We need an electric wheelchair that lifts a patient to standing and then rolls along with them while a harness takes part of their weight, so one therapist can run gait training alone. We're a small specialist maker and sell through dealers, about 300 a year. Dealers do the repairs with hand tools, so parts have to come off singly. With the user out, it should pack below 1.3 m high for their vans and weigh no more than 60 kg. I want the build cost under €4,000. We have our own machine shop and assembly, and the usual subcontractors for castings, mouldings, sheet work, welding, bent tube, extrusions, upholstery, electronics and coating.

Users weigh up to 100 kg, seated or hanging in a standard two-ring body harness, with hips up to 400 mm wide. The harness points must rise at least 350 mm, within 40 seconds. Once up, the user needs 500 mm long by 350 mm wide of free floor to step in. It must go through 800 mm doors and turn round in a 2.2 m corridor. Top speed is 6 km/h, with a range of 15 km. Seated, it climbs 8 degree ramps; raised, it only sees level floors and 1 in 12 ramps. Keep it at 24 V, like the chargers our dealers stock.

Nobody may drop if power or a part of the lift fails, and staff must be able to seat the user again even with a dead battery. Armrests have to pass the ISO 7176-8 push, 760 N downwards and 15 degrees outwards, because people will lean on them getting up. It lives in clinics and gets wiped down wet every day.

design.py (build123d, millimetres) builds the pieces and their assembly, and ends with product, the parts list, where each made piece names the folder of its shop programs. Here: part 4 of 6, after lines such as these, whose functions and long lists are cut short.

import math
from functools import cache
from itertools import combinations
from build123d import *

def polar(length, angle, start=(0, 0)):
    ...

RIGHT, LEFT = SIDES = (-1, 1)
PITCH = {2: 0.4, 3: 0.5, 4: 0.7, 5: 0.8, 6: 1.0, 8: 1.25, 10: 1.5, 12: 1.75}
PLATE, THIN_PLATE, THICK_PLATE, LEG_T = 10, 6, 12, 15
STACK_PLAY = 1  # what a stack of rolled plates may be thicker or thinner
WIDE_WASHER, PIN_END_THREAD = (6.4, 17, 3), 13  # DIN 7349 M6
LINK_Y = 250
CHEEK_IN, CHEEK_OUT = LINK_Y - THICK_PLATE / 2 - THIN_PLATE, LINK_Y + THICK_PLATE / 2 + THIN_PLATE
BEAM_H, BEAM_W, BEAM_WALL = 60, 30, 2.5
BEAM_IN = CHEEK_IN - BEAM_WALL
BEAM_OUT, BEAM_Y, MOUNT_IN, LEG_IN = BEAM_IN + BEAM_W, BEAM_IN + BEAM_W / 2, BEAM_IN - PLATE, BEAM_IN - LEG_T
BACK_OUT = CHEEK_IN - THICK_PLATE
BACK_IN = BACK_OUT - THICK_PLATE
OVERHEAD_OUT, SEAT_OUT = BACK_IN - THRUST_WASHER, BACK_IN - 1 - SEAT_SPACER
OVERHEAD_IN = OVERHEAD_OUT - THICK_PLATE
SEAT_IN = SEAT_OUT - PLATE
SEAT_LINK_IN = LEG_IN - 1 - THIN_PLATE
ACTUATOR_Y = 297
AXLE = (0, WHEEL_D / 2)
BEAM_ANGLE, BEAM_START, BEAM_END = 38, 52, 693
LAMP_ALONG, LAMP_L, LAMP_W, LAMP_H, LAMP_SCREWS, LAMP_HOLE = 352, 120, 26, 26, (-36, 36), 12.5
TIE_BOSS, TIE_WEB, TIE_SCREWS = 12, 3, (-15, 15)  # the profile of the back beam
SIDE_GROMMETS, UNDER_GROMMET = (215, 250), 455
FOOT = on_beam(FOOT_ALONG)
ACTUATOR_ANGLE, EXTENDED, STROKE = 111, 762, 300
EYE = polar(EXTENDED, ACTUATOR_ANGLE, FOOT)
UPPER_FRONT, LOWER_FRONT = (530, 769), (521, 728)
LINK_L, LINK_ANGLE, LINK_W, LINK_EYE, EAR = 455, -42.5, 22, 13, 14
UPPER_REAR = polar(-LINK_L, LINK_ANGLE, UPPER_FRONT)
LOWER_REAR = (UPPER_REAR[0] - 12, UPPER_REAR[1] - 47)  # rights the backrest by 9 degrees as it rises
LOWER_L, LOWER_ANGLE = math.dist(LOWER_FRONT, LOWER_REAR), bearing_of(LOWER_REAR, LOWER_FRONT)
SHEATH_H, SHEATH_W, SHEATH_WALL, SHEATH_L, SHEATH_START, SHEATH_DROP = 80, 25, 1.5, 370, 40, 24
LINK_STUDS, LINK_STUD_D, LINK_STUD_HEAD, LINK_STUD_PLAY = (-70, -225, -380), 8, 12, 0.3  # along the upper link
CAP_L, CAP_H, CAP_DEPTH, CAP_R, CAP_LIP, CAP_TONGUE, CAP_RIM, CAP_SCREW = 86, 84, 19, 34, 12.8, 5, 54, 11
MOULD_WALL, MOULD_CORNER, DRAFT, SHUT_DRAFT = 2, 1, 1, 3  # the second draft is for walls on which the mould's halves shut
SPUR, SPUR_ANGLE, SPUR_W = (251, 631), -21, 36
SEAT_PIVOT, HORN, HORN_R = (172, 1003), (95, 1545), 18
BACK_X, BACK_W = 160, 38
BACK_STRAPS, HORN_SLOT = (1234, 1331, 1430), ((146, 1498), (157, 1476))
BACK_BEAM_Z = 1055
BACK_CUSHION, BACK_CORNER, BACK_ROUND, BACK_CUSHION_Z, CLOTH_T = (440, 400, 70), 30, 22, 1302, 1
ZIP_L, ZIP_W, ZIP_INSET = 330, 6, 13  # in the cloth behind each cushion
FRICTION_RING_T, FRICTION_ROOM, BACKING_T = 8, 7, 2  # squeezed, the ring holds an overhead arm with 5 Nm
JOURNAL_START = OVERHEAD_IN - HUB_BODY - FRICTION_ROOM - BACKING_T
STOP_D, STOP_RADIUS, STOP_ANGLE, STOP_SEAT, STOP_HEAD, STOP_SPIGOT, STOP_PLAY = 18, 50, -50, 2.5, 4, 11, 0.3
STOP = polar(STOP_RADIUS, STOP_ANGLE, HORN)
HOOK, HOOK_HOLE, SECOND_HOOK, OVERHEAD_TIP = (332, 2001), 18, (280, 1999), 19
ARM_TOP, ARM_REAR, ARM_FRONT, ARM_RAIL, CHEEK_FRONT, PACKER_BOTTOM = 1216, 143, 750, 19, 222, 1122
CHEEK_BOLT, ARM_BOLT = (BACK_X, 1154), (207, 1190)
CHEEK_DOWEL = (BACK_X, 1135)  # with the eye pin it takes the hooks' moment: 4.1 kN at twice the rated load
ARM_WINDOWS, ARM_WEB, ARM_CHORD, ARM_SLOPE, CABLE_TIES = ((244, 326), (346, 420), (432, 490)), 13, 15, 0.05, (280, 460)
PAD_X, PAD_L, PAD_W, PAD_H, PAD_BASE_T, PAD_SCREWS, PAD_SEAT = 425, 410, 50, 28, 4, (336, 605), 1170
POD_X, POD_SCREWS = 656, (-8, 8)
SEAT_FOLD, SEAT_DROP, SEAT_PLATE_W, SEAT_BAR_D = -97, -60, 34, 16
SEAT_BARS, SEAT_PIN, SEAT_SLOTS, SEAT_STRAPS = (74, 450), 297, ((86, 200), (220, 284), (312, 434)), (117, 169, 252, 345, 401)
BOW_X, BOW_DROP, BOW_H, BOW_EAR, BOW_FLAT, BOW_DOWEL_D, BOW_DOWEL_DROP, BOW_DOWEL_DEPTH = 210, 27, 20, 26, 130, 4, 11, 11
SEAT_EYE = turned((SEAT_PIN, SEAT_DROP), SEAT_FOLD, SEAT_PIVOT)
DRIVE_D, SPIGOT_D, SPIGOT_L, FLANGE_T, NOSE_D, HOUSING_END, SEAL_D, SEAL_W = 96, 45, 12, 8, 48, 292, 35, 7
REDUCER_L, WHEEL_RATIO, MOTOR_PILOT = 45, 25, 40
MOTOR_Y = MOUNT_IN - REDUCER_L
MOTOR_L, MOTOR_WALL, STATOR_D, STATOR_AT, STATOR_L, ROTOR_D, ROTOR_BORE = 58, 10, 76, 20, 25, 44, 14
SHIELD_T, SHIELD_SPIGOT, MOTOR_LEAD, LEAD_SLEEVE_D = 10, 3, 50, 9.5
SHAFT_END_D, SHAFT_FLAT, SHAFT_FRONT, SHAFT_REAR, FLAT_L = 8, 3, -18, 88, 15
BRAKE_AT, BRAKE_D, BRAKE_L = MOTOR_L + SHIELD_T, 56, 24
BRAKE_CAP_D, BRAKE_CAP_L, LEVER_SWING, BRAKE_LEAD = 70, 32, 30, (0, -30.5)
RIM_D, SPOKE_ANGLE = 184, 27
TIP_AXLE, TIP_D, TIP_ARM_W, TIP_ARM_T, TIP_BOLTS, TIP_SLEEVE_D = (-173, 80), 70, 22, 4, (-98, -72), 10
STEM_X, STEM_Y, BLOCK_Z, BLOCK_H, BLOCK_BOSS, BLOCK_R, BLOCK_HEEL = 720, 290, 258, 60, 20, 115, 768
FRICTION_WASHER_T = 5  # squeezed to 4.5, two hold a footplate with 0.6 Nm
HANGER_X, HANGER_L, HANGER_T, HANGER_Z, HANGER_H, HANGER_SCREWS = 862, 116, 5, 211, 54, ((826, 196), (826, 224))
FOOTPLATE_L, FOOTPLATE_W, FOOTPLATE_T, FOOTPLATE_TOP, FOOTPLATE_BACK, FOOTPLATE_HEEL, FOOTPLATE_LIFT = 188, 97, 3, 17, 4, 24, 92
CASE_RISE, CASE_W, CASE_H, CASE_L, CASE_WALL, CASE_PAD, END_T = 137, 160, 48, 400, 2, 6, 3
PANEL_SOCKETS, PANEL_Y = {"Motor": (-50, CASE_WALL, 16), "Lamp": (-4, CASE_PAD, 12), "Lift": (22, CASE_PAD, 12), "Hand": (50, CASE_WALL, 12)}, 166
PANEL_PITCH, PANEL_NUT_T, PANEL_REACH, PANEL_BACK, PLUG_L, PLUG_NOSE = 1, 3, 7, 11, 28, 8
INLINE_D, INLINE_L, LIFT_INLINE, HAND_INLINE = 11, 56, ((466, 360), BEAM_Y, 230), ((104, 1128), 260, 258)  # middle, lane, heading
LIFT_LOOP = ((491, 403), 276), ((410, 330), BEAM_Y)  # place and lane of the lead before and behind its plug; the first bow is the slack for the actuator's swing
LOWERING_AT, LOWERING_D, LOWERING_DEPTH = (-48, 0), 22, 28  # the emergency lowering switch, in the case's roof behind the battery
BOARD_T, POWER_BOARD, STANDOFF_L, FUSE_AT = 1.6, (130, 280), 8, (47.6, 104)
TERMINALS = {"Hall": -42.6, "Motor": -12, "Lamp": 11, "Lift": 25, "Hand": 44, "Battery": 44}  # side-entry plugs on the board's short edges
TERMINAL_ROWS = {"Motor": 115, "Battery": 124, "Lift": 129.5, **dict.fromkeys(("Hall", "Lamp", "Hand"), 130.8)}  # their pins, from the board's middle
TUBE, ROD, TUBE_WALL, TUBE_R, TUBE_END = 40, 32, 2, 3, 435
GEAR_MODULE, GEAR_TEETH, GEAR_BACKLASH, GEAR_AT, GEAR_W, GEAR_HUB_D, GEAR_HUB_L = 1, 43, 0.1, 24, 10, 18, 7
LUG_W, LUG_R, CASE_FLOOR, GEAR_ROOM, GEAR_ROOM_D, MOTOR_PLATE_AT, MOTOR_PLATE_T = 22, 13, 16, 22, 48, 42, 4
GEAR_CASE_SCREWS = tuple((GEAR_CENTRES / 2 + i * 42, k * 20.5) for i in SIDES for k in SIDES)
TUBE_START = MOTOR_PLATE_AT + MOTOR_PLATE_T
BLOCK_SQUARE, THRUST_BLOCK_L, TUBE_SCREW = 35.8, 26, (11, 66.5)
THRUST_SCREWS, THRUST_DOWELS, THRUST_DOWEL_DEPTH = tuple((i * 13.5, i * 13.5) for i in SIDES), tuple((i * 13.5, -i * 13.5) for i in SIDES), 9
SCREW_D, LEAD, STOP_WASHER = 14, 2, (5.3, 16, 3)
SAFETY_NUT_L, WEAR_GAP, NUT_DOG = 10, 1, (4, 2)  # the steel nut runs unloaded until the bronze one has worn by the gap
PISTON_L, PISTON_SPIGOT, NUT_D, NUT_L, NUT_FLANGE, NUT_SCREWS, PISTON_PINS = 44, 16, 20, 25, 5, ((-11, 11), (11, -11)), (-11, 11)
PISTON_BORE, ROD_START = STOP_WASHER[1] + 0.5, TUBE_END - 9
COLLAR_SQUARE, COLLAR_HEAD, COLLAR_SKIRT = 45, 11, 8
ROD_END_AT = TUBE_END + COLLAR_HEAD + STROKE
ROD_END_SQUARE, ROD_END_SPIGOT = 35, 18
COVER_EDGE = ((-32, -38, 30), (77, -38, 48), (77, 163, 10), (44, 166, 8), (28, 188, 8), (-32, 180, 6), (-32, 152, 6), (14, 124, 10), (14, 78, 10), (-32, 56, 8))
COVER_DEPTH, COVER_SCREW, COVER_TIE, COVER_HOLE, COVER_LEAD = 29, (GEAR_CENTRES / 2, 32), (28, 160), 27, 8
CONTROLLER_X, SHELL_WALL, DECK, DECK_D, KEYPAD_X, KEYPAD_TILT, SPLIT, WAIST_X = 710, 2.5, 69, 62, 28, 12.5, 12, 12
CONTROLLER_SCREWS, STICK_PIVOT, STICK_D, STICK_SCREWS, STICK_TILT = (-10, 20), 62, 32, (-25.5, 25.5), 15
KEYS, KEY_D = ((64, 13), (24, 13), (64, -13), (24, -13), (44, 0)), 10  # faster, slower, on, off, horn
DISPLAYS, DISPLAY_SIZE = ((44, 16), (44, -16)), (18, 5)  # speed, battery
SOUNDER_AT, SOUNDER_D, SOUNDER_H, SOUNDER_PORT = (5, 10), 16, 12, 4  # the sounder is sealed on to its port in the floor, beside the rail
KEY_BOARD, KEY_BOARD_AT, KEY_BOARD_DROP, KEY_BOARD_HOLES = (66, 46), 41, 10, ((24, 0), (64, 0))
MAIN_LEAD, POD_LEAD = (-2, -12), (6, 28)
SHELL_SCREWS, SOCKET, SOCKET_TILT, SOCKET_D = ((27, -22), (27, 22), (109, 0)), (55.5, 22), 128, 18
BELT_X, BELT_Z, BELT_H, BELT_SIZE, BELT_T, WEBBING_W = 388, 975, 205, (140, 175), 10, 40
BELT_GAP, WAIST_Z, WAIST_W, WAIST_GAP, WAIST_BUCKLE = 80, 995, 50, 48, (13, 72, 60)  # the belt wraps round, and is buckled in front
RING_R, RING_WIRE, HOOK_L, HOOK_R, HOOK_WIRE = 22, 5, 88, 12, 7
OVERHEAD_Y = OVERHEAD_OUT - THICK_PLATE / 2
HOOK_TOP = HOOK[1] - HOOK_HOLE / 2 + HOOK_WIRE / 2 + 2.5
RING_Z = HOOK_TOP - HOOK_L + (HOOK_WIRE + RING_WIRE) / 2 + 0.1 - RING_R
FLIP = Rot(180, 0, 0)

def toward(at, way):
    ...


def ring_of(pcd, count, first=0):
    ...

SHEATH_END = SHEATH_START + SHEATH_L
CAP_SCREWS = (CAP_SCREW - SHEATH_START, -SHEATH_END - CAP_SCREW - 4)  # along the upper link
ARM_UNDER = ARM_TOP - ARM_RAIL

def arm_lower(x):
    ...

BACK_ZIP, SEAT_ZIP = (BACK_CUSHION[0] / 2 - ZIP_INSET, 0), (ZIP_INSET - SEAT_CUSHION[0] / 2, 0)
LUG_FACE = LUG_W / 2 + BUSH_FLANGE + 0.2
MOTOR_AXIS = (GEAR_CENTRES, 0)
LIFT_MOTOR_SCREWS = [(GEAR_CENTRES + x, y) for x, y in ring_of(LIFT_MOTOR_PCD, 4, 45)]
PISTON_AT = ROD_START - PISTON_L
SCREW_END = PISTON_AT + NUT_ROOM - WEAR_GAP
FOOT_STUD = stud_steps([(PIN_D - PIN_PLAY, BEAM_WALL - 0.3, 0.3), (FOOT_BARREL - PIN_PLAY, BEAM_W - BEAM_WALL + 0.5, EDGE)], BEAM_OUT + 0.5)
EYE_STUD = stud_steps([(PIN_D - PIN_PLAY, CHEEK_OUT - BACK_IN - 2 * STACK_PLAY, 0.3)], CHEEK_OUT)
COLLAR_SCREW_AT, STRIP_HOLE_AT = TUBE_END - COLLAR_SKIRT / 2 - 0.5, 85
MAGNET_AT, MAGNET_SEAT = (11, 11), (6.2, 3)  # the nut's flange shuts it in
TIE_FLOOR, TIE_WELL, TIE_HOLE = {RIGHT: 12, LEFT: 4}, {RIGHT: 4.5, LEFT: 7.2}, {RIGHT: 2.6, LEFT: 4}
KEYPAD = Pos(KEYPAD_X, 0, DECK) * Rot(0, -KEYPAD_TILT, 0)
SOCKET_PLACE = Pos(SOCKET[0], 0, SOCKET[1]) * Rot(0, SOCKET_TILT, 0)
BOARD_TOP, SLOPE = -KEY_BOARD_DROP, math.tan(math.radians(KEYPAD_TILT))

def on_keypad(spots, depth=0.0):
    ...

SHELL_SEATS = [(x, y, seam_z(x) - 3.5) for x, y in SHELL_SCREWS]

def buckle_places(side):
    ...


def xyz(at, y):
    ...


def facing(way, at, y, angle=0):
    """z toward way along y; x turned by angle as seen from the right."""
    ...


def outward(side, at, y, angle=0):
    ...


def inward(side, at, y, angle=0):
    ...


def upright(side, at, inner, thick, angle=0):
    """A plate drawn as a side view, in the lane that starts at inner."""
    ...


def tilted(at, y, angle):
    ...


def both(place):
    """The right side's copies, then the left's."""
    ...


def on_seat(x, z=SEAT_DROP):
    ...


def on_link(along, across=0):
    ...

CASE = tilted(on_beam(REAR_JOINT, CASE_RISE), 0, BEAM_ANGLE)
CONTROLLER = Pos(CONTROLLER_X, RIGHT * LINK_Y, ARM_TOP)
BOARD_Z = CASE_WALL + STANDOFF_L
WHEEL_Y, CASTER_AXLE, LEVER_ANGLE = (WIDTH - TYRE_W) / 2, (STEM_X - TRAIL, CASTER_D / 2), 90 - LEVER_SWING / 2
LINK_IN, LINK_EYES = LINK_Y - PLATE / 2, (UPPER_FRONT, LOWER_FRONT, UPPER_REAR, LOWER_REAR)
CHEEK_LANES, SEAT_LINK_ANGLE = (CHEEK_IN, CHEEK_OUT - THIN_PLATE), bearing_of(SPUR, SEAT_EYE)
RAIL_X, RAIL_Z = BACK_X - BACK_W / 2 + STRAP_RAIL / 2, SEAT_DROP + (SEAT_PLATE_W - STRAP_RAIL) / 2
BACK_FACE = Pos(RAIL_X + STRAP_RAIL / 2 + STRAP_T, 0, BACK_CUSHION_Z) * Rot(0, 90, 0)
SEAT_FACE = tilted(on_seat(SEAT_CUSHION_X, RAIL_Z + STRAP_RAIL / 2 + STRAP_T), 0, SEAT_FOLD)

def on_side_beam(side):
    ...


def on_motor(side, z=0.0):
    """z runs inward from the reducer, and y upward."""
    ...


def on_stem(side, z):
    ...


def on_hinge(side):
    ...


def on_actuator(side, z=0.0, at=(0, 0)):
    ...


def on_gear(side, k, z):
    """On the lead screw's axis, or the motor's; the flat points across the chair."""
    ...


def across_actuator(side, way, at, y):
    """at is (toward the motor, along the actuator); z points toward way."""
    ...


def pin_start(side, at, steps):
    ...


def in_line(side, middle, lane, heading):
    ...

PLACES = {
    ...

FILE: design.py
    "Footplate washer": both(lambda s: [on_hinge(s) * toward((way * (HANGER_L / 2 - HANGER_T + FOOTPLATE_W / 2 + FRICTION_WASHER_T) / 2, 0, 0), (-way, 0, 0)) for way in SIDES]),
    "Footplate pin": both(lambda s: on_hinge(s) * Rot(0, 90, 0)),
    "Footplate clip": both(lambda s: [on_hinge(s) * Pos(x, 0, 0) * Rot(0, -90, 0) for x in (-HANGER_L / 2 - 0.2, HANGER_L / 2 + 0.9)]),

    "Upper link": both(lambda s: upright(s, UPPER_FRONT, LINK_IN, PLATE, LINK_ANGLE)),
    "Lower link": both(lambda s: upright(s, LOWER_FRONT, LINK_IN, PLATE, LOWER_ANGLE)),
    "Link bush": both(lambda s: [outward(s, at, LINK_IN + PLATE) for at in LINK_EYES]),
    "Link pin": both(lambda s: [inward(s, at, CHEEK_OUT) for at in LINK_EYES]),
    "Link clip": both(lambda s: [inward(s, at, CHEEK_IN - STACK_PLAY - 0.05, 180) for at in LINK_EYES]),
    "Link stud": both(lambda s: [outward(s, on_link(x), LINK_Y) for x in LINK_STUDS]),
    "Sheath": both(lambda s: facing(RIGHT, on_link(-SHEATH_END, -SHEATH_DROP), s * LINK_Y, LINK_ANGLE)),
    "Front cap right": both(lambda s: facing(RIGHT, on_link(-SHEATH_START), s * LINK_Y, LINK_ANGLE)),
    "Front cap left": both(lambda s: facing(RIGHT, on_link(-SHEATH_START), s * LINK_Y, LINK_ANGLE)),
    "Rear cap right": both(lambda s: facing(RIGHT, on_link(-SHEATH_END), s * LINK_Y, LINK_ANGLE)),
    "Rear cap left": both(lambda s: facing(RIGHT, on_link(-SHEATH_END), s * LINK_Y, LINK_ANGLE)),
    "Cap screw": both(lambda s: [facing(way, on_link(x), s * LINK_Y + way * (PLATE / 2 + MOULD_WALL)) for x in CAP_SCREWS for way in SIDES]),

    "Back plate": both(lambda s: upright(s, SEAT_PIVOT, BACK_IN, THICK_PLATE)),
    "Back beam": [Pos(BACK_X, 0, BACK_BEAM_Z)],
    "Back beam screw": both(lambda s: [outward(s, (BACK_X, BACK_BEAM_Z + z), BACK_OUT) for z in TIE_SCREWS]),
    "Pivot bar": [facing(RIGHT, SEAT_PIVOT, 0)],
    "Push bar": [facing(RIGHT, HORN, 0)],
    "Grip": [facing(RIGHT, HORN, 0)],
    "Long pivot screw": both(lambda s: [outward(s, at, BACK_OUT) for at in (SEAT_PIVOT, HORN)]),
    "Pivot bush": both(lambda s: outward(s, SEAT_PIVOT, SEAT_OUT)),
    "Overhead hub": both(lambda s: outward(s, HORN, OVERHEAD_IN)),
    "Thrust washer": both(lambda s: outward(s, HORN, OVERHEAD_OUT)),
    "Backing washer": both(lambda s: outward(s, HORN, JOURNAL_START)),
    "Seat spacer": both(lambda s: inward(s, SEAT_PIVOT, BACK_IN)),
    "Friction ring": both(lambda s: outward(s, HORN, JOURNAL_START + BACKING_T + (FRICTION_ROOM - FRICTION_RING_T) / 2)),
    "Stop pin": both(lambda s: outward(s, STOP, OVERHEAD_IN - STOP_PLAY - STOP_HEAD)),
    "Stop screw": both(lambda s: outward(s, STOP, BACK_OUT + WIDE_WASHER[2])),
    "Cheek packer": both(lambda s: upright(s, EYE, BACK_OUT, THICK_PLATE)),
    "Cheek": both(lambda s: [upright(s, EYE, y, THIN_PLATE) for y in CHEEK_LANES]),
    "Armrest": both(lambda s: upright(s, EYE, CHEEK_IN + THIN_PLATE, THICK_PLATE)),
    "Cheek bolt": both(lambda s: outward(s, CHEEK_BOLT, CHEEK_OUT)),
    "Cheek dowel": both(lambda s: outward(s, CHEEK_DOWEL, BACK_IN)),
    "Armrest bolt": both(lambda s: outward(s, ARM_BOLT, CHEEK_OUT)),
    "Cheek nut": both(lambda s: [inward(s, CHEEK_BOLT, BACK_IN), inward(s, ARM_BOLT, CHEEK_IN)]),
    "Pad base": both(lambda s: Pos(PAD_X, s * LINK_Y, ARM_TOP)),
    "Pad": both(lambda s: Pos(PAD_X, s * LINK_Y, ARM_TOP + PAD_BASE_T)),
    "Long pad screw": both(lambda s: Pos(PAD_SCREWS[0], s * LINK_Y, PAD_SEAT) * FLIP),
    "Pad screw": both(lambda s: Pos(PAD_SCREWS[1], s * LINK_Y, ARM_UNDER) * FLIP),
    "Back strap": [Pos(RAIL_X, 0, z) for z in BACK_STRAPS],
    "Lap belt": [Pos(BACK_X, 0, BACK_BEAM_Z)],
    "Back cloth": [BACK_FACE],
    "Back cushion": [BACK_FACE * Pos(0, 0, CLOTH_T)],
    "Back cover": [BACK_FACE * Pos(0, 0, CLOTH_T)],
    "Back zip": [BACK_FACE * Pos(*BACK_ZIP)],
    "Overhead arm": both(lambda s: upright(s, HORN, OVERHEAD_IN, THICK_PLATE)),
    "Snap hook": both(lambda s: Pos(HOOK[0], s * OVERHEAD_Y, HOOK_TOP)),
    "Hook gate": both(lambda s: Pos(HOOK[0], s * OVERHEAD_Y + HOOK_R, HOOK_TOP + HOOK_R - HOOK_L)),
    "Strap ring": both(lambda s: Pos(HOOK[0], s * OVERHEAD_Y, RING_Z)),
    "Harness": [Pos(0, 0, 0)],
    "Belt": [Pos(BELT_X, 0, BELT_Z)],
    "Buckle": both(buckle_places),
    "Waist buckle": [Pos(BELT_X, 0, WAIST_Z + WAIST_W / 2)],
    "Waist buckle tongue": [Pos(BELT_X, 0, WAIST_Z + WAIST_W / 2)],

    "Seat plate": both(lambda s: upright(s, SEAT_PIVOT, SEAT_IN, PLATE, SEAT_FOLD)),
    "Seat bar": [facing(RIGHT, on_seat(x), 0) for x in SEAT_BARS],
    "Seat bow": [tilted(on_seat(BOW_X - THICK_PLATE / 2), 0, SEAT_FOLD) * Location(Plane.YZ)],
    "Seat bow dowel": both(lambda s: inward(s, on_seat(BOW_X, SEAT_DROP - BOW_DOWEL_DROP), SEAT_OUT)),
    "Seat bar screw": both(lambda s: [outward(s, on_seat(x), SEAT_OUT) for x in (*SEAT_BARS, BOW_X)]),
    "Seat strap": [tilted(on_seat(x, RAIL_Z), 0, SEAT_FOLD + 90) for x in SEAT_STRAPS],
    "Seat cloth": [SEAT_FACE],
    "Seat cushion": [SEAT_FACE * Pos(0, 0, CLOTH_T)],
    "Seat cover": [SEAT_FACE * Pos(0, 0, CLOTH_T)],
    "Seat zip": [SEAT_FACE * Pos(*SEAT_ZIP)],
    "Seat link": both(lambda s: upright(s, SPUR, SEAT_LINK_IN, THIN_PLATE, SEAT_LINK_ANGLE)),
    "Seat link bush": both(lambda s: [outward(s, at, SEAT_LINK_IN + THIN_PLATE) for at in (SPUR, SEAT_EYE)]),
    "Short pivot screw": both(lambda s: [inward(s, SPUR, SEAT_OUT), outward(s, SEAT_EYE, LEG_IN)]),

    "Foot pin": both(lambda s: pin_start(s, FOOT, FOOT_STUD)),
    "Eye pin": both(lambda s: pin_start(s, EYE, EYE_STUD)),
    "Pin washer": both(lambda s: [inward(s, FOOT, BEAM_IN), inward(s, EYE, BACK_IN)]),
    "Pin nut": both(lambda s: [inward(s, FOOT, BEAM_IN - 2), inward(s, EYE, BACK_IN - 2)]),
    "Wide washer": both(lambda s: [*(outward(s, at, ACTUATOR_Y + LUG_FACE) for at in (FOOT, EYE)), outward(s, STOP, BACK_OUT)]),
    "Pin screw": both(lambda s: [outward(s, at, ACTUATOR_Y + LUG_FACE + WIDE_WASHER[2]) for at in (FOOT, EYE)]),
    "Lug bush": both(lambda s: [across_actuator(s, way, (0, z), LUG_W / 2) for z in (0, EXTENDED) for way in SIDES]),
    "Gear case": both(on_actuator),
    "Gear case screw": both(lambda s: [on_actuator(s, CASE_FLOOR, at) * FLIP for at in GEAR_CASE_SCREWS]),
    "Motor plate": both(lambda s: on_actuator(s, MOTOR_PLATE_AT)),
    "Thrust block": both(lambda s: on_actuator(s, TUBE_START)),
    "Thrust screw": both(lambda s: [on_actuator(s, MOTOR_PLATE_AT, at) * FLIP for at in THRUST_SCREWS]),
    "Thrust dowel": both(lambda s: [on_actuator(s, MOTOR_PLATE_AT, at) for at in THRUST_DOWELS]),
    "Thrust bearing outer": both(lambda s: on_actuator(s, TUBE_START)),
    "Thrust bearing inner": both(lambda s: on_actuator(s, TUBE_START)),
    "Lead screw": both(lambda s: on_gear(s, 0, 0)),
    "Stop washer": both(lambda s: on_actuator(s, SCREW_END)),
    "Stop washer screw": both(lambda s: on_actuator(s, SCREW_END + STOP_WASHER[2])),
    "Screw clip": both(lambda s: on_actuator(s, TUBE_START - 1.05)),
    "Lift gear": both(lambda s: [on_gear(s, k, GEAR_AT) for k in range(2)]),
    "Gear set screw": both(lambda s: [on_gear(s, k, GEAR_AT + GEAR_W + GEAR_HUB_L / 2) * toward((SHAFT_FLAT + 6, 0, 0), (1, 0, 0)) for k in range(2)]),
    "Lift motor": both(lambda s: on_actuator(s, TUBE_START, MOTOR_AXIS)),
    "Lift motor shaft": both(lambda s: on_gear(s, 1, TUBE_START)),
    "Lift motor screw": both(lambda s: [on_actuator(s, MOTOR_PLATE_AT, at) * FLIP for at in LIFT_MOTOR_SCREWS]),
    "Outer tube": both(lambda s: on_actuator(s, TUBE_START)),
    "Tube screw": both(lambda s: [across_actuator(s, way, TUBE_SCREW, TUBE / 2) for way in SIDES]),
    "Switch strip": both(lambda s: on_actuator(s, STRIP_HOLE_AT - 6, (TUBE / 2 - TUBE_WALL, MAGNET_AT[1]))),
    "Collar": both(lambda s: on_actuator(s, TUBE_END)),
    "Collar screw": both(lambda s: [across_actuator(s, way, (0, COLLAR_SCREW_AT), COLLAR_SQUARE / 2) for way in SIDES]),
    "Piston": both(lambda s: on_actuator(s, PISTON_AT)),
    "Magnet": both(lambda s: on_actuator(s, PISTON_AT, MAGNET_AT)),
    "Lead nut": both(lambda s: on_actuator(s, PISTON_AT)),
    "Safety nut": both(lambda s: on_actuator(s, PISTON_AT + NUT_L + WEAR_GAP)),
    "Nut screw": both(lambda s: [on_actuator(s, PISTON_AT - NUT_FLANGE, at) * FLIP for at in NUT_SCREWS]),
    "Inner tube": both(lambda s: on_actuator(s, ROD_START)),
    "Piston dowel": both(lambda s: [across_actuator(s, LEFT, (x, ROD_START + PISTON_SPIGOT / 2), -ROD / 2) for x in PISTON_PINS]),
    "Rod end": both(lambda s: on_actuator(s, ROD_END_AT)),
    "Rod end dowel": both(lambda s: on_actuator(s, ROD_END_AT - ROD_END_SPIGOT / 2) * toward((-ROD / 2, 0, 0), (1, 0, 0))),
    "Actuator cover right": both(lambda s: across_actuator(s, RIGHT, (0, 0), 0)),
    "Actuator cover left": both(lambda s: across_actuator(s, RIGHT, (0, 0), 0)),
    "Cover screw": both(lambda s: [across_actuator(s, way, COVER_SCREW, COVER_DEPTH - 1) for way in SIDES]),
    "Cover tie screw": both(lambda s: across_actuator(s, LEFT, COVER_TIE, TIE_FLOOR[LEFT])),
    "Lead grommet": both(lambda s: on_actuator(s, COVER_EDGE[0][1], (COVER_LEAD, 0)) * FLIP),
    "Blanking plug": both(lambda s: across_actuator(s, s, (0, 0), COVER_DEPTH)),

    "Controller bottom": [CONTROLLER],
    "Controller top": [CONTROLLER],
    "Controller grommet": [CONTROLLER * Pos(*MAIN_LEAD) * FLIP],
    "Cable tie": [tilted((x, arm_lower(x) + ARM_WEB / 2), RIGHT * (LINK_Y + 2.6), math.degrees(math.atan(ARM_SLOPE))) for x in CABLE_TIES],
    "Controller screw": [Pos(CONTROLLER_X + x, RIGHT * LINK_Y, ARM_UNDER) * FLIP for x in CONTROLLER_SCREWS],
    "Shell screw": [CONTROLLER * Pos(*at) * FLIP for at in SHELL_SEATS],
    "Key board": [CONTROLLER * KEYPAD * Pos(KEY_BOARD_AT, 0, BOARD_TOP - BOARD_T)],
    "Key board screw": [CONTROLLER * at * FLIP for at in on_keypad(KEY_BOARD_HOLES, BOARD_TOP - BOARD_T)],
    "Key switch": [CONTROLLER * at for at in on_keypad(KEYS, BOARD_TOP)],
    "Display": [CONTROLLER * at for at in on_keypad(DISPLAYS, BOARD_TOP)],
    "Keypad membrane": [CONTROLLER * KEYPAD * Pos(*KEYS[-1])],
    "Charge socket": [CONTROLLER * SOCKET_PLACE],
    "Sounder": [CONTROLLER * Pos(*SOUNDER_AT, SHELL_WALL)],
    "Joystick base": [CONTROLLER * Pos(0, 0, STICK_PIVOT)],
    "Joystick": [CONTROLLER * Pos(0, 0, STICK_PIVOT)],
    "Joystick screw": [CONTROLLER * Pos(0, y, DECK + 2) for y in STICK_SCREWS],
    "Lift keys": [Pos(POD_X, RIGHT * LINK_Y, ARM_TOP)],
    "Lift keys screw": [Pos(POD_X + x, RIGHT * LINK_Y, ARM_UNDER) * FLIP for x in POD_SCREWS],
}


# ---------------------------------------------------------------- the product

ALUMINIUM, PROFILE, SHEET, ACETAL = "aluminium 6061-T6", "aluminium 6063-T6", "aluminium 5052-H32", "acetal (POM)"
STEEL, FREE_STEEL, MILD_STEEL, ALLOY_STEEL, BRONZE = "steel C45", "free-cutting steel 11SMnPb30", "mild steel S235", "alloy steel 42CrMo4", "phosphor bronze"
SILVER, BLUE, BLACK, ZINC = "#a3a2ad anodised aluminium", "#1a6cb4 anodised aluminium", "#1c1c1f paint", "zinc steel"
PLASTIC, RUBBER, CLOTH, LEATHERETTE, FOAM = "#1a1a1d plastic", "black rubber", "#232327 plastic", "#1b1b1e plastic", "#3a3a3e plastic"
ZIP = f"water-repellent nylon zip, {ZIP_L} mm"
WHEEL_MOTOR = "frameless brushless motor 24 V 250 W 3125 rpm, with three Hall sensors"
REDUCER = "two-stage planetary reducer 25:1, 60 Nm"
BRAKE = "spring-applied electromagnetic brake 24 V 8 W 2 Nm, with release lever and microswitch"
LIFT_MOTOR = "planetary gear motor 24 V 45 W, 300 rpm, 1.3 Nm, with Hall encoder and a hexagon socket in its shaft"
LEAD_SCREW = "trapezoidal lead screw Tr14x2 with machined ends, bronze flange nut and steel safety nut"
THRUST_BEARING = "double-row angular contact ball bearing 3200-2RS, 10 x 30 x 14"
BATTERY = "lithium battery pack 24 V 15.4 Ah, 7S6P 18650 cells, with protection board, thermistor, 40 A fuse, and a slide dock with key lock"
BUSH = "flanged steel-backed bronze plain bush 12 x 14, PTFE lined"
POLES = {"Motor": "3 poles of 25 A and 8 of 1 A", "Lamp": "2 poles of 2 A", "Lift": "2 poles of 5 A and 6 of 1 A", "Hand": "5 poles of 3 A"}
REAR_WHEEL, CASTER_WHEEL = "10 inch wheelchair drive wheel with PU tyre, keyed 17 mm hub", "7 inch caster wheel with perforated PU tyre"
JOYSTICK, HARNESS = "two-axis Hall joystick module 5 V, spring centred, two opposed outputs an axis", "padded body-weight support harness with rings and quick-release buckles, 100 kg"
SNAP_HOOK = "stainless snap hook 7 mm with sprung gate, 180 kg"
HAND = {RIGHT: "right", LEFT: "left"}
UP, DOWN, FORWARD, BACKWARD, ACROSS = [0, 0, 1], [0, 0, -1], [1, 0, 0], [-1, 0, 0], [0, -1, 0]


def made(folder, material, finish, **more):
    return {"folder": folder, "material": material, "finish": finish, **more}


def bought(name, **more):
    return {"bought": name, **more}


def thread(d, start, end, male=False, pitch=None):
    return {"male": male, "d": d, "pitch": pitch or PITCH[d], "from": list(start), "to": list(end)}


def tapped_ring(d, pcd, z, depth):
    return [thread(d, (*at, z), (*at, z + depth)) for at in ring_of(pcd, 4, 45)]


def panel_socket(name):
    _, floor, d = PANEL_SOCKETS[name]
    return bought(f"sealed push-pull panel socket M{d} with pigtail, keyed, {POLES[name]}", material="PA6", finish=PLASTIC,
                  threads=[thread(d, (0, 0, -PANEL_REACH), (0, 0, floor), male=True, pitch=PANEL_PITCH)])


def panel_nut(name):
    d = PANEL_SOCKETS[name][2]
    return bought(f"panel nut M{d} x {PANEL_PITCH}", material="brass", finish="nickel", threads=[thread(d, (0, 0, 0), (0, 0, PANEL_NUT_T), pitch=PANEL_PITCH)])


def cable_plug(name):
    return bought(f"sealed push-pull cable plug, keyed, {POLES[name]}", material="PA6", finish=PLASTIC)


def every(*names):
    return [f"{name}-{k + 1}" for name in names for k in range(len(PLACES[name]))]


def on(side, *names):
    """The copies of these pieces on one side."""
    halves = lambda copies: copies[:(len(copies) + 1) // 2] if side == RIGHT else copies[(len(copies) + 1) // 2:]
    return [copy for name in names for copy in halves(every(name))]


def one(side, name, k=0):
    return on(side, name)[k]


def way(angle):
    return xyz(polar(1, angle), 0)


def spot(place):
    return list(place.position)


def put(copies, source, travel=40, **more):
    return {"put": [copies] if isinstance(copies, str) else copies, "from": list(source), "travel": travel, **more}


def group(name, first, *steps):
    return {"group": name, "steps": [{"put": [first] if isinstance(first, str) else first}, *steps]}


def rings(side, name, k=0):
    return [one(side, name + " bearing outer", k), one(side, name + " bearing inner", k)]


ALONG, AGAINST, TO_MOTOR = way(ACTUATOR_ANGLE), way(ACTUATOR_ANGLE + 180), way(ACTUATOR_ANGLE - 90)
GATE_OPEN = [-80, 0, -20]
OVER_BEAM, UNDER_BEAM = way(BEAM_ANGLE + 90), way(BEAM_ANGLE - 90)


def side_bodies(s):
    bushes, lugs, gears, sets = on(s, "Link bush"), on(s, "Lug bush"), on(s, "Lift gear"), on(s, "Gear set screw")
    bodies = {
        "wheel": on(s, "Rear rim", "Rear tyre", "Wheel disc", "Hub cap", "Wheel washer", "Wheel screw", "Axle", "Wheel key", "Reducer key", "Circlip", "Axle sleeve",
                    "Axle bearing inner", "Reducer output"),
        "rotor": on(s, "Rotor shaft", "Rotor", "Rotor bearing inner", "Reducer input", "Brake disc"),
        "brake lever": on(s, "Brake lever"),
        "anti-tip wheel": on(s, "Anti-tip wheel"),
        "caster": on(s, "Caster fork", "Caster stem", "Stem bearing inner", "Stem sleeve", "Stem collar", "Stem washer", "Stem nut", "Caster axle", "Caster axle nut",
                     "Hub bearing inner", "Hub sleeve", "Hub collar"),
        "caster wheel": on(s, "Caster rim", "Caster tyre", "Hub bearing outer"),
        "footplate": on(s, "Footplate"),
        "lift arm": on(s, "Upper link", "Sheath", "Front cap right", "Front cap left", "Rear cap right", "Rear cap left", "Cap screw", "Link stud") + bushes[0::2],
        "lower link": on(s, "Lower link") + bushes[1::2],
        "seat link": on(s, "Seat link", "Seat link bush"),
        "overhead arm": on(s, "Overhead arm", "Overhead hub", "Snap hook", "Hook gate", "Strap ring") + on(s, "Buckle")[:2]
        + (every("Harness", "Belt", "Waist buckle", "Waist buckle tongue") + every("Buckle")[2::3]) * (s == RIGHT),
        "actuator": on(s, "Gear case", "Gear case screw", "Motor plate", "Thrust block", "Thrust screw", "Thrust dowel", "Thrust bearing outer", "Lift motor", "Lift motor screw", "Outer tube",
                       "Tube screw", "Switch strip", "Collar", "Collar screw", "Actuator cover right", "Actuator cover left", "Cover screw", "Cover tie screw",
                       "Blanking plug", "Lead grommet") + lugs[:2],
        "push rod": on(s, "Inner tube", "Piston", "Magnet", "Lead nut", "Safety nut", "Nut screw", "Piston dowel", "Rod end", "Rod end dowel") + lugs[2:],
        "lead screw": on(s, "Lead screw", "Stop washer", "Stop washer screw", "Screw clip", "Thrust bearing inner") + [gears[0], sets[0]],
        "lift rotor": on(s, "Lift motor shaft") + [gears[1], sets[1]],
    }
    return {f"{HAND[s]} {name}": copies for name, copies in bodies.items()}

def main_bodies():
    backrest = every("Back plate", "Back beam", "Back beam screw", "Pivot bar", "Grip", "Long pivot screw", "Stop pin", "Stop screw", "Cheek packer", "Cheek", "Armrest",
                     "Cheek bolt", "Armrest bolt", "Cheek nut", "Pad base", "Pad", "Pad screw", "Long pad screw", "Back strap", "Lap belt", "Back cloth", "Back cushion", "Eye pin", "Controller bottom", "Controller top",
                     "Controller screw", "Shell screw", "Key board", "Key board screw", "Key switch", "Display", "Charge socket", "Joystick base", "Joystick screw",
                     "Lift keys", "Lift keys screw", "Seat spacer", "Friction ring", "Controller grommet", "Cable tie", "Push bar", "Thrust washer", "Backing washer",
                     "Keypad membrane", "Hand lead connector", "Cheek dowel", "Back cover", "Back zip", "Sounder")
    seat = every("Seat plate", "Seat bar", "Seat bow", "Seat bow dowel", "Seat bar screw", "Seat strap", "Seat cloth", "Seat cushion", "Seat cover", "Seat zip")
    for s in SIDES:
        backrest += on(s, "Link pin")[2:] + on(s, "Link clip")[2:] + [one(s, name, 1) for name in ("Pin washer", "Pin nut", "Pin screw")] + on(s, "Wide washer")[1:]
        seat += [one(s, "Pivot bush"), one(s, "Short pivot screw", 1)]
    return {"backrest": backrest, "seat": seat, "joystick": ["Joystick-1"], "battery": ["Battery-1"]}


def hinge(name, parent, at, axis=ACROSS, moves=None, **more):
    return {"name": name, "type": "hinge", "on": parent, "moves": moves or name, "at": at, "axis": axis, **more}


def side_joints(s):
    h = HAND[s]
    return [
        hinge(f"{h} wheel", "frame", xyz(AXLE, s * WHEEL_Y), [0, 1, 0]),
        hinge(f"{h} rotor", "frame", xyz(AXLE, s * (MOTOR_Y - STATOR_AT)), [0, 1, 0]),
        hinge(f"{h} brake lever", "frame", spot(on_motor(s, BRAKE_AT + 3)), [0, 1, 0], range=[0, LEVER_SWING], holds_by=on(s, "Brake lever", "Brake")),
        hinge(f"{h} anti-tip wheel", "frame", xyz(TIP_AXLE, s * BEAM_IN), [0, 1, 0]),
        hinge(f"{h} caster", "frame", spot(on_stem(s, BLOCK_Z)), UP),
        hinge(f"{h} caster wheel", f"{h} caster", xyz(CASTER_AXLE, s * STEM_Y), [0, 1, 0]),
        hinge(f"{h} footplate", "frame", spot(on_hinge(s)), [-s, 0, 0], range=[0, FOOTPLATE_LIFT], holds_by=[one(s, "Footplate washer"), one(s, "Footplate")]),
        hinge(f"{h} actuator", "frame", xyz(FOOT, s * ACTUATOR_Y)),
        {"name": f"{h} lift", "type": "slide", "on": f"{h} actuator", "moves": f"{h} push rod", "at": spot(on_actuator(s, TUBE_END)), "axis": ALONG, "range": [-STROKE, 0]},
        hinge(f"{h} lead screw", f"{h} actuator", spot(on_actuator(s, TUBE_START + 4)), ALONG),
        hinge(f"{h} lift rotor", f"{h} actuator", spot(on_actuator(s, TUBE_START + 4, MOTOR_AXIS)), ALONG),
        hinge(f"{h} lift arm", "frame", xyz(UPPER_FRONT, s * LINK_Y)),
        hinge(f"{h} lower link", "frame", xyz(LOWER_FRONT, s * LINK_Y)),
        hinge(f"{h} seat link", "frame", xyz(SPUR, s * (SEAT_LINK_IN + THIN_PLATE / 2))),
    ]


def side_loops(s):
    h = HAND[s]
    pins = [(f"{h} lower link", "backrest", LOWER_REAR, LINK_Y), (f"{h} push rod", "backrest", EYE, ACTUATOR_Y), (f"{h} seat link", "seat", SEAT_EYE, SEAT_LINK_IN + THIN_PLATE / 2)]
    pins += [("left lift arm", "backrest", UPPER_REAR, LINK_Y)] * (s == LEFT)
    return [{"between": [a, b], "at": xyz(at, s * y), "axis": ACROSS} for a, b, at, y in pins]


def side_couples(s):
    h = HAND[s]
    return [{"follows": f"{h} rotor", "drive": f"{h} wheel", "ratio": WHEEL_RATIO, "between": on(s, "Reducer input", "Reducer output"), "unit": True},
            {"follows": f"{h} lead screw", "drive": f"{h} lift", "ratio": -360 / LEAD, "between": on(s, "Lead screw", "Lead nut"), "unit": True},
            {"follows": f"{h} lift rotor", "drive": f"{h} lead screw", "ratio": -1, "between": on(s, "Lift gear")[::-1]}]


def side_joins(s):
    def each(names, others, how):
        copies, hosts = (on(s, n) if isinstance(n, str) else n for n in (names, others))
        return [[copy, hosts[k * len(hosts) // len(copies)], how] for k, copy in enumerate(copies)]

    pressed = [("Post dowel", "Beam insert"), ("Post dowel", "Post"), ("Post dowel", [f"{HAND[s].title()} outer post-1"]),
               ("Leg dowel", "Leg"), ("Block dowel", "Leg"), ("Mount dowel", "Drive mount"), ("Cross beam dowel", "Drive mount"), ("Cheek dowel", "Back plate"),
               ("Seat bow dowel", ["Seat bow-1"]), ("Thrust dowel", "Motor plate"), ("Link stud", "Upper link"),
               ("Axle bearing inner", "Axle"), ("Lip seal", "Axle housing"),
               ("Rotor", "Rotor shaft"), ("Rotor bearing inner", "Rotor shaft"), ("Stem bearing outer", "Caster block"), ("Hub bearing outer", "Caster rim"),
               ("Link bush", on(s, "Upper link", "Lower link") * 2), ("Pivot bush", "Seat plate"), ("Overhead hub", "Overhead arm"), ("Seat link bush", "Seat link"),
               ("Lug bush", on(s, "Gear case", "Rod end")), ("Thrust bearing inner", "Lead screw"),
               ("Lead sleeve", "Motor housing"), ("Piston dowel", "Piston"), ("Rod end dowel", "Rod end")]
    glued = [("Stator", "Motor housing"), ("Reflector", "Caster block"), ("Pad", "Pad base"), ("Switch strip", "Outer tube"), ("Beam filler", "Post")]
    plug = [[one(s, "Blanking plug"), one(s, f"Actuator cover {HAND[s]}"), "snap"], [*on(s, "Hub cap", "Rear rim"), "snap"]]
    linked = [("Snap hook", "Overhead arm"), ("Strap ring", "Snap hook")]
    return plug + [join for pairs, how in ((pressed, "press"), (glued, "glue"), (linked, "linked")) for pair in pairs for join in each(*pair, how)]


def reamed_stacks():
    """The pieces that one pair of dowels passes."""
    stacks = [("Leg", "Caster block"), ("Motor plate", "Thrust block")]
    for s in SIDES:
        beam_name, outer = f"{HAND[s].title()} beam", f"{HAND[s].title()} outer post"
        stacks += [("Drive mount", beam_name, "Rear insert"), ("Leg", beam_name, "Post", "Beam insert", outer)]
    return stacks


def drive_steps(s):
    """The axle cartridge and the motor with its brake, each built on the bench."""
    h, out, inn = HAND[s], [0, s, 0], [0, -s, 0]
    return [
        group(f"{h} axle", on(s, "Axle housing"), put(rings(s, "Axle", 1), out), put(on(s, "Axle sleeve"), inn, 60),
              put(rings(s, "Axle"), inn), put(on(s, "Lip seal"), out), put(on(s, "Axle"), out, 110), put(on(s, "Circlip"), inn),
              put(on(s, "Reducer key", "Wheel key"), way(SPOKE_ANGLE), 60)),
        group(f"{h} rotor", on(s, "Rotor shaft"), put(on(s, "Rotor"), inn, 80), put(rings(s, "Rotor"), out), put(rings(s, "Rotor", 1), inn, 45)),
        group(f"{h} motor", on(s, "Motor housing"), put(on(s, "Stator"), inn, 60), put(on(s, "Lead sleeve"), UP),
              put(f"@{h} rotor", inn, 90), put(on(s, "Wave washer"), inn), put(on(s, "End shield"), inn),
              put(on(s, "Reducer", "Reducer input", "Reducer output"), out), put(on(s, "Tie screw"), inn, 90), put(on(s, "Brake", "Brake disc", "Brake lever"), inn),
              put(on(s, "Brake screw"), inn), put(on(s, "Brake cap"), inn), put(on(s, "Brake cap screw"), inn)),
    ]


def caster_steps(s):
    h, out, inn = HAND[s], [0, s, 0], [0, -s, 0]
    return [
        group(f"{h} caster wheel", on(s, "Caster rim", "Caster tyre"), put(rings(s, "Hub"), [0, -1, 0]), put(on(s, "Hub sleeve"), [0, 1, 0]), put(rings(s, "Hub", 1), [0, 1, 0])),
        group(f"{h} caster", on(s, "Caster block"), put(rings(s, "Stem"), DOWN), put(on(s, "Stem sleeve"), UP, 60), put(rings(s, "Stem", 1), UP), put(on(s, "Caster stem"), UP, 100),
              put(on(s, "Stem collar"), DOWN), put(on(s, "Caster fork"), DOWN), put(on(s, "Stem washer"), DOWN, 150), put(on(s, "Stem nut"), DOWN, 150),
              put(f"@{h} caster wheel", DOWN, 120), put(on(s, "Hub collar"), DOWN, 110), put(on(s, "Caster axle"), out, 80), put(on(s, "Caster axle nut"), inn),
              put(on(s, "Reflector"), out)),
    ]


def side_frame_steps(s):
    h, out, inn, arms = HAND[s], [0, s, 0], [0, -s, 0], on(s, "Anti-tip arm")
    grommets = on(s, "Grommet")
    return [
        *drive_steps(s), *caster_steps(s),
        group(f"{h} post", on(s, "Beam insert"), put(on(s, "Post dowel"), out), put(on(s, "Post"), inn), put(on(s, "Beam filler"), out), put(f"{h.title()} outer post-1", out),
              put(on(s, "Post screw"), out)),
        group(f"{h} leg", on(s, "Leg"), put(on(s, "Leg dowel", "Block dowel"), out, 50)), group(f"{h} mount", on(s, "Drive mount"), put(on(s, "Mount dowel"), out)),
        group(f"{h} side", f"{h.title()} beam-1", put(grommets[:-1], inn), put(grommets[-1], UNDER_BEAM), put(f"@{h} post", way(BEAM_ANGLE), 130),
              put(f"@{h} leg", inn), put(on(s, "Leg screw"), inn), put(on(s, "Rear insert"), way(BEAM_ANGLE + 180), 140), put(f"@{h} mount", inn),
              put(on(s, "Case bracket"), inn), put(on(s, "Mount screw"), inn), put(f"@{h} axle", out), put(f"@{h} motor", inn), put(on(s, "Flange screw"), out),
              put(on(s, "Anti-tip packer"), out), put(arms[0], inn), put(on(s, "Anti-tip sleeve"), out), put(on(s, "Anti-tip wheel"), out), put(arms[1], out),
              put(on(s, "Anti-tip screw"), out, 50), put(on(s, "Anti-tip nut"), inn),
              put(on(s, "Side lamp"), OVER_BEAM), put(on(s, "Lamp screw"), OVER_BEAM), put(f"@{h} caster", out), put(on(s, "Block screw"), inn),
              put(f"{h.title()} hanger-1", inn), put(on(s, "Hanger screw"), inn), put(on(s, "Footplate"), inn, 60), put(on(s, "Footplate washer"), inn, 220),
              put(on(s, "Footplate pin"), FORWARD, 125), put(on(s, "Footplate clip"), DOWN), put(on(s, "Foot pin"), out, 60), put(one(s, "Pin washer"), inn),
              put(one(s, "Pin nut"), inn)),
    ]


def wheel_steps(s):
    out = [0, s, 0]
    return [put(on(s, "Cross beam dowel"), out), put(on(s, "Cross beam screw"), out), put(f"{HAND[s].title()} mudguard-1", out), put(on(s, "Mudguard screw"), out, 90),
            put(on(s, "Rear rim", "Rear tyre", "Wheel disc"), out, 70), put(on(s, "Wheel washer"), out), put(on(s, "Wheel screw"), out), put(on(s, "Hub cap"), out)]


def actuator_steps(s):
    h, lugs, right, left = HAND[s], on(s, "Lug bush"), [0, -1, 0], [0, 1, 0]
    pair = lambda name: [put(copy, side) for copy, side in zip(on(s, name), (right, left))]
    gears = [step for k in range(2) for step in (put(one(s, "Lift gear", k), AGAINST), put(one(s, "Gear set screw", k), (left, right)[k], 30))]
    return [
        group(f"{h} piston", on(s, "Piston"), put(on(s, "Magnet"), AGAINST)),
        group(f"{h} gear case", on(s, "Gear case"), put(lugs[0], right), put(lugs[1], left)),
        group(f"{h} rod end", on(s, "Rod end"), put(lugs[2], right), put(lugs[3], left)),
        group(f"{h} outer tube", on(s, "Outer tube"), put(on(s, "Switch strip"), ALONG, 370)),
        group(f"{h} motor plate", on(s, "Motor plate"), put(on(s, "Thrust dowel"), ALONG)),
        group(f"{h} actuator", on(s, "Lead screw", "Lead nut", "Safety nut"), put(on(s, "Stop washer"), ALONG), put(on(s, "Stop washer screw"), ALONG),
              put(f"@{h} piston", ALONG, 60), put(on(s, "Nut screw"), AGAINST, 30), put(on(s, "Inner tube"), ALONG),
              put(on(s, "Piston dowel"), right), put(on(s, "Thrust block"), AGAINST, 60), put(rings(s, "Thrust"), AGAINST), put(on(s, "Screw clip"), way(ACTUATOR_ANGLE + 90)),
              put(f"@{h} motor plate", AGAINST), put(on(s, "Thrust screw"), AGAINST), put(on(s, "Lift motor", "Lift motor shaft"), ALONG), put(on(s, "Lift motor screw"), AGAINST),
              *gears, put(f"@{h} gear case", AGAINST), put(on(s, "Gear case screw"), AGAINST, 50), put(f"@{h} outer tube", ALONG, 720), *pair("Tube screw"),
              put(on(s, "Collar"), ALONG, 340), *pair("Collar screw"), put(f"@{h} rod end", ALONG), put(on(s, "Rod end dowel"), TO_MOTOR),
              put(on(s, "Actuator cover right"), right), put(on(s, "Lead grommet"), left), put(on(s, "Actuator cover left"), left),
              *pair("Cover screw"), put(on(s, "Cover tie screw"), left, 50)),
    ]


def lift_arm_steps(s):
    h, out, inn, bushes = HAND[s], [0, s, 0], [0, -s, 0], on(s, "Link bush")
    return [group(f"{h} upper link", on(s, "Upper link"), put(bushes[0::2], out), put(on(s, "Link stud"), out)),
            group(f"{h} lower link", on(s, "Lower link"), put(bushes[1::2], out)),
            put(f"@{h} upper link", way(LINK_ANGLE + 180)), put(one(s, "Link pin"), out), put(f"@{h} lower link", way(LINK_ANGLE + 180)), put(one(s, "Link pin", 1), out),
            put(on(s, "Link clip")[:2], FORWARD), put(on(s, "Sheath"), way(LINK_ANGLE + 180), 450)]


def cushion_steps(part, behind):
    """The foam in its cover; behind is the way that the cloth faces."""
    return group(f"{part} cushion".lower(), f"{part} cover-1", put(f"{part} cushion-1", behind, 90), put(f"{part} cloth-1", behind), put(f"{part} zip-1", behind))


def seat_steps():
    bow = group("seat bow", "Seat bow-1", *(put(on(s, "Seat bow dowel"), [0, s, 0]) for s in SIDES))
    steps = [bow, put("@seat bow", [0, 1, 0]), put(every("Seat bar"), [0, 1, 0]), put(on(LEFT, "Seat plate"), [0, 1, 0])]
    for s in SIDES:
        steps += [put(on(s, "Seat bar screw"), [0, s, 0]), put(one(s, "Pivot bush"), [0, s, 0])]
    return group("seat", on(RIGHT, "Seat plate"), *steps, {"put": every("Seat strap"), "in_place": "wound"}, cushion_steps("Seat", way(SEAT_FOLD - 90)),
                 put("@seat cushion", way(SEAT_FOLD + 90)))


def backrest_steps():
    steps = [put("Back beam-1", [0, 1, 0]), put(on(LEFT, "Back plate"), [0, 1, 0]), seat_steps(), put("@seat", DOWN, 60), put("Pivot bar-1", BACKWARD, 60)]
    for s in SIDES:
        out = [0, s, 0]
        steps += [put(on(s, "Back beam screw"), out), put(on(s, "Seat spacer"), BACKWARD), put(one(s, "Long pivot screw"), out), put(on(s, "Stop pin"), [0, -s, 0]),
                  put(one(s, "Wide washer", 2), out), put(on(s, "Stop screw"), out)]
    return group("backrest", on(RIGHT, "Back plate"), *steps)


def armrest_steps(s):
    """The armrest between its cheeks is pinned to the links, and the caps close over the pins."""
    h, out, inn, cheeks, screws = HAND[s], [0, s, 0], [0, -s, 0], on(s, "Cheek"), on(s, "Cap screw")
    caps = [{"put": on(s, f"{end} cap {HAND[half]}"), "path": [[(CAP_TONGUE + 0.5) * v for v in way(LINK_ANGLE + turn)], [0, 25 * half, 0]]}
            for end, turn in (("Front", 0), ("Rear", 180)) for half in SIDES]
    return [group(f"{h} armrest", on(s, "Armrest"), put(on(s, "Pad base"), UP), put(on(s, "Pad screw", "Long pad screw"), DOWN, 50), put(on(s, "Pad"), UP), put(cheeks[0], inn), put(cheeks[1], out),
                  put(on(s, "Armrest bolt"), out, 50), put(one(s, "Cheek nut", 1), inn)),
            put(f"@{h} armrest", way(LINK_ANGLE + 180), 80), put(on(s, "Link pin")[2:], out), put(on(s, "Link clip")[2:], FORWARD, 20), *caps,
            put(screws[0::2], [0, -1, 0], 20), put(screws[1::2], [0, 1, 0], 20)]


def overhead_steps():
    """Each hook's gate is pushed aside to let the arm's eye in. The arms go on the push bar, and with it between the back plates."""
    arms, steps = [], [put("Grip-1", [0, RIGHT, 0], 400)]
    for s in SIDES:
        h, out = HAND[s], [0, s, 0]
        arms += [group(f"{h} hook", on(s, "Snap hook", "Hook gate"), {"put": on(s, "Overhead arm"), "path": [[0, 0, -9], [0, 30, 0]], "aside": {one(s, "Hook gate"): GATE_OPEN}},
                       put(on(s, "Overhead hub"), [0, -s, 0]))]
        steps += [put(on(s, "Backing washer"), out, 45), put(on(s, "Friction ring"), out, 45), put(f"@{h} hook", out), put(on(s, "Thrust washer"), out)]
    return [*arms, group("push bar", "Push bar-1", *steps), put("@push bar", way(STOP_ANGLE + 90), 80), *(put(one(s, "Long pivot screw", 1), [0, s, 0], 50) for s in SIDES)]


def case_steps():
    """The case is wired and closed on the bench; every lead then plugs in from outside."""
    steps = [group("power board", "Power board-1", put(every("Standoff"), UNDER_BEAM), put(every("Board screw"), OVER_BEAM), put("Gap pad-1", UNDER_BEAM)),
             {"put": ["Controller case-1"]}, put("@power board", [0, RIGHT, 0], 350), put(every("Standoff screw"), UNDER_BEAM)]
    for s in SIDES:
        steps += [{"put": on(s, *(f"{name} socket" for name in PANEL_SOCKETS)), "path": [[(PANEL_REACH + CASE_PAD + 1) * v for v in OVER_BEAM], [0, 50 * s, 0]]}]
    steps += [put(every("Motor socket nut", "Socket nut"), UNDER_BEAM), put(["Battery dock-1", "Battery-1"], OVER_BEAM), put(every("Battery screw"), OVER_BEAM),
              put("Lowering switch-1", OVER_BEAM)]
    return steps + [put(on(s, name), [0, s, 0]) for s in SIDES for name in ("Case gasket", "Case end", "Case end screw")]


def controller_steps():
    normal = way(90 + KEYPAD_TILT)
    below = [-v for v in normal]
    return [group("key board", "Key board-1", put(every("Key switch", "Display"), normal)),
            group("controller top", "Controller top-1", put("@key board", below), put(every("Key board screw"), below), put(["Joystick base-1", "Joystick-1"], UP),
                  put(every("Joystick screw"), UP), put("Keypad membrane-1", normal)),
            group("hand controller", "Controller bottom-1", put("Controller grommet-1", DOWN), put("Charge socket-1", way(90 - SOCKET_TILT)),
                  put("Sounder-1", UP, 70), put("@controller top", UP), put(every("Shell screw"), DOWN, 80)),
            put("@hand controller", UP), put(every("Controller screw"), DOWN), put("Lift keys-1", UP), put(every("Lift keys screw"), DOWN),
            {"put": every("Cable tie"), "in_place": "tied"}]


def order():
    out = {s: [0, s, 0] for s in SIDES}
    steps = case_steps()
    for s in SIDES:
        steps += [*side_frame_steps(s), put(f"@{HAND[s]} side", out[s], 80), put(on(s, "Case screw"), UNDER_BEAM, 20)]
    steps += [put("Cross beam-1", way(BEAM_ANGLE), 90)]
    for s in SIDES:
        steps += [*wheel_steps(s), *lift_arm_steps(s), *armrest_steps(s)]
    steps += [backrest_steps(), put("@backrest", BACKWARD, 200)]
    for s in SIDES:
        steps += [put(on(s, "Cheek packer"), BACKWARD), put(on(s, "Eye pin"), out[s], 75), put(on(s, "Cheek dowel"), out[s], 55),
                  put(on(s, "Cheek bolt"), out[s], 70), put(one(s, "Cheek nut"), out[-s]),
                  put(one(s, "Pin washer", 1), out[-s]), put(one(s, "Pin nut", 1), out[-s]), *actuator_steps(s), put(f"@{HAND[s]} actuator", out[s], 60),
                  put(on(s, "Wide washer")[:2], out[s]), put(on(s, "Pin screw"), out[s]), put(on(s, "Blanking plug"), out[s]), put(on(s, "Lift lead connector"), out[s])]
    steps += overhead_steps()
    for s in SIDES:
        h, pivots = HAND[s], on(s, "Short pivot screw")
        steps += [group(f"{h} seat link", on(s, "Seat link"), put(on(s, "Seat link bush"), out[s])), put(f"@{h} seat link", way(SEAT_LINK_ANGLE - 90), 45),
                  put(pivots[0], out[-s]), put(pivots[1], out[s])]
    return steps + [{"put": every("Back strap", "Lap belt"), "in_place": "wound"}, cushion_steps("Back", BACKWARD), put("@back cushion", FORWARD, 90), *controller_steps(),
                    put("Hand lead connector-1", out[RIGHT]), put("Hand plug-1", UNDER_BEAM, 12),
                    *({"put": every(f"{name} plug"), "path": [[12 * v for v in UNDER_BEAM], [-150 * v for v in way(BEAM_ANGLE)]]} for name in ("Lift", "Lamp", "Motor")),
                    {"put": every("Harness", "Belt", "Buckle", "Waist buckle", "Waist buckle tongue", "Strap ring"), "path": [[0, 0, 22], [0, 24, 0], [80, 0, 0]],
                     "aside": {gate: GATE_OPEN for gate in every("Hook gate")}}]


def lead(d, *stations):
    """A cable through stations (body, point) or (body, point, heading); without a heading it runs on smoothly."""
    points = [Vector(station[1]) for station in stations]
    ways = [Vector(station[2]) if len(station) > 2 else (points[min(k + 1, len(points) - 1)] - points[k]).normalized() * (k < len(points) - 1) if k == 0 else
            (points[k] - points[k - 1]).normalized() + ((points[k + 1] - points[k]).normalized() if k < len(points) - 1 else Vector()) for k, station in enumerate(stations)]
    return {"d": d, "finish": RUBBER, "through": [[station[0], list(at), list(to.normalized())] for station, at, to in zip(stations, points, ways)]}


def within(body, place, *stations):
    """Stations (point) or (point, heading), given in a piece's own frame."""
    moved = lambda at: (place * Pos(*at)).position
    return [(body, moved(station[0]), moved(station[1]) - place.position) if len(station) == 2 else (body, moved(station)) for station in stations]


def into_plug(name, s):
    return within("frame", CASE, ((PANEL_SOCKETS[name][0], s * PANEL_Y, -PANEL_REACH - PLUG_L), UP))


def into_board(name, s):
    return within("frame", CASE, *(((TERMINALS[name], s * y, BOARD_Z + 6), (0, -s, 0)) for y in (POWER_BOARD[1] / 2, TERMINAL_ROWS[name])))


def pigtail(d, name, s, socket=None):
    """From a socket's back to its plug on the power board."""
    x, floor, _ = PANEL_SOCKETS[socket or name]
    return lead(d, *within("frame", CASE, ((x, s * PANEL_Y, floor + PANEL_BACK), UP), ((x + TERMINALS[name]) / 2, s * (PANEL_Y - 9), 29)), *into_board(name, s))


def inline_end(body, place, end):
    return within(body, place, ((0, 0, end * INLINE_L / 2), UP))


def out_of_beam(s, along, lane):
    """Down the beam's hollow, and out through a grommet."""
    down, inn = BACKWARD, (0, -s, 0)
    return within("frame", on_side_beam(s), ((along + 45, s * lane[0], lane[1]), down), ((along, -s * (BEAM_W / 2 - 2), 0), inn), ((along, -s * (BEAM_W / 2 + 12), 0), inn))


def side_cables(s):
    h, inline = HAND[s], in_line(s, *LIFT_INLINE)
    motor = within("frame", on_motor(s), ((0, STATOR_D / 2 - 5, MOTOR_LEAD), (0, 1, 0)), ((0, DRIVE_D / 2 + 8, MOTOR_LEAD), (0, 1, 0)))
    brake = within("frame", on_motor(s), ((*BRAKE_LEAD, STATOR_AT + STATOR_L + 8.6), UP), ((*BRAKE_LEAD, BRAKE_AT + 8), UP), (0, -BRAKE_D / 2 - 1, BRAKE_AT + 18))
    lift = within(f"{h} actuator", on_actuator(s), ((60, 0, 146), (1, 0, -1)), ((72, 0, 116), DOWN), ((72, 0, 14), DOWN), (46, 9, -6), (24, 3, -17), ((COVER_LEAD, 0, -34), DOWN), ((COVER_LEAD, 0, -44), DOWN))
    under = within("frame", on_side_beam(s), ((UNDER_GROMMET, 0, -BEAM_H / 2 - 4), UP), ((UNDER_GROMMET, 0, 4 - BEAM_H / 2), UP), ((UNDER_GROMMET - 30, s * 7, -4), BACKWARD))
    limits = within(f"{h} actuator", on_actuator(s), ((TUBE / 2 - TUBE_WALL, MAGNET_AT[1], STRIP_HOLE_AT), FORWARD), ((25, 17, 98), UP), ((25, 17, 128), UP), (30, 11, 144))
    lamp = within("frame", on_side_beam(s), ((LAMP_ALONG, 0, BEAM_H / 2), DOWN), ((LAMP_ALONG - 20, s * 8, 8), BACKWARD))
    bow, sag = (("frame", xyz(at, s * lane)) for at, lane in LIFT_LOOP)
    return [lead(7, *motor, *into_plug("Motor", s)), lead(2.5, *brake), lead(2.5, *limits), lead(5, *lift, bow, *inline_end("frame", inline, -1)),
            lead(5, *inline_end("frame", inline, 1), sag, *under, *out_of_beam(s, SIDE_GROMMETS[0] + 1.5, (7, -4)),
                 *within("frame", CASE, (62, s * (PANEL_Y + 8), -78), (38, s * PANEL_Y, -53)), *into_plug("Lift", s)),
            lead(2.5, *lamp, *out_of_beam(s, SIDE_GROMMETS[0] - 2.6, (8, 6)), *within("frame", CASE, (50, s * (PANEL_Y - 10), -68), ((18, s * (PANEL_Y - 10), -50), BACKWARD)), *into_plug("Lamp", s)),
            lead(4, *within("frame", CASE, ((LOWERING_AT[0] + 5, s * 9, 28), (1, 2 * s, 0.4)), (-22, s * 48, 36), (8, s * 122, 37), (19, s * (PANEL_Y - 14), 35),
                            ((PANEL_SOCKETS["Lift"][0], s * PANEL_Y, CASE_PAD + PANEL_BACK), DOWN))),
            pigtail(5, "Motor", s), pigtail(3, "Hall", s, "Motor"), pigtail(3, "Lift", s), pigtail(2.5, "Lamp", s)]
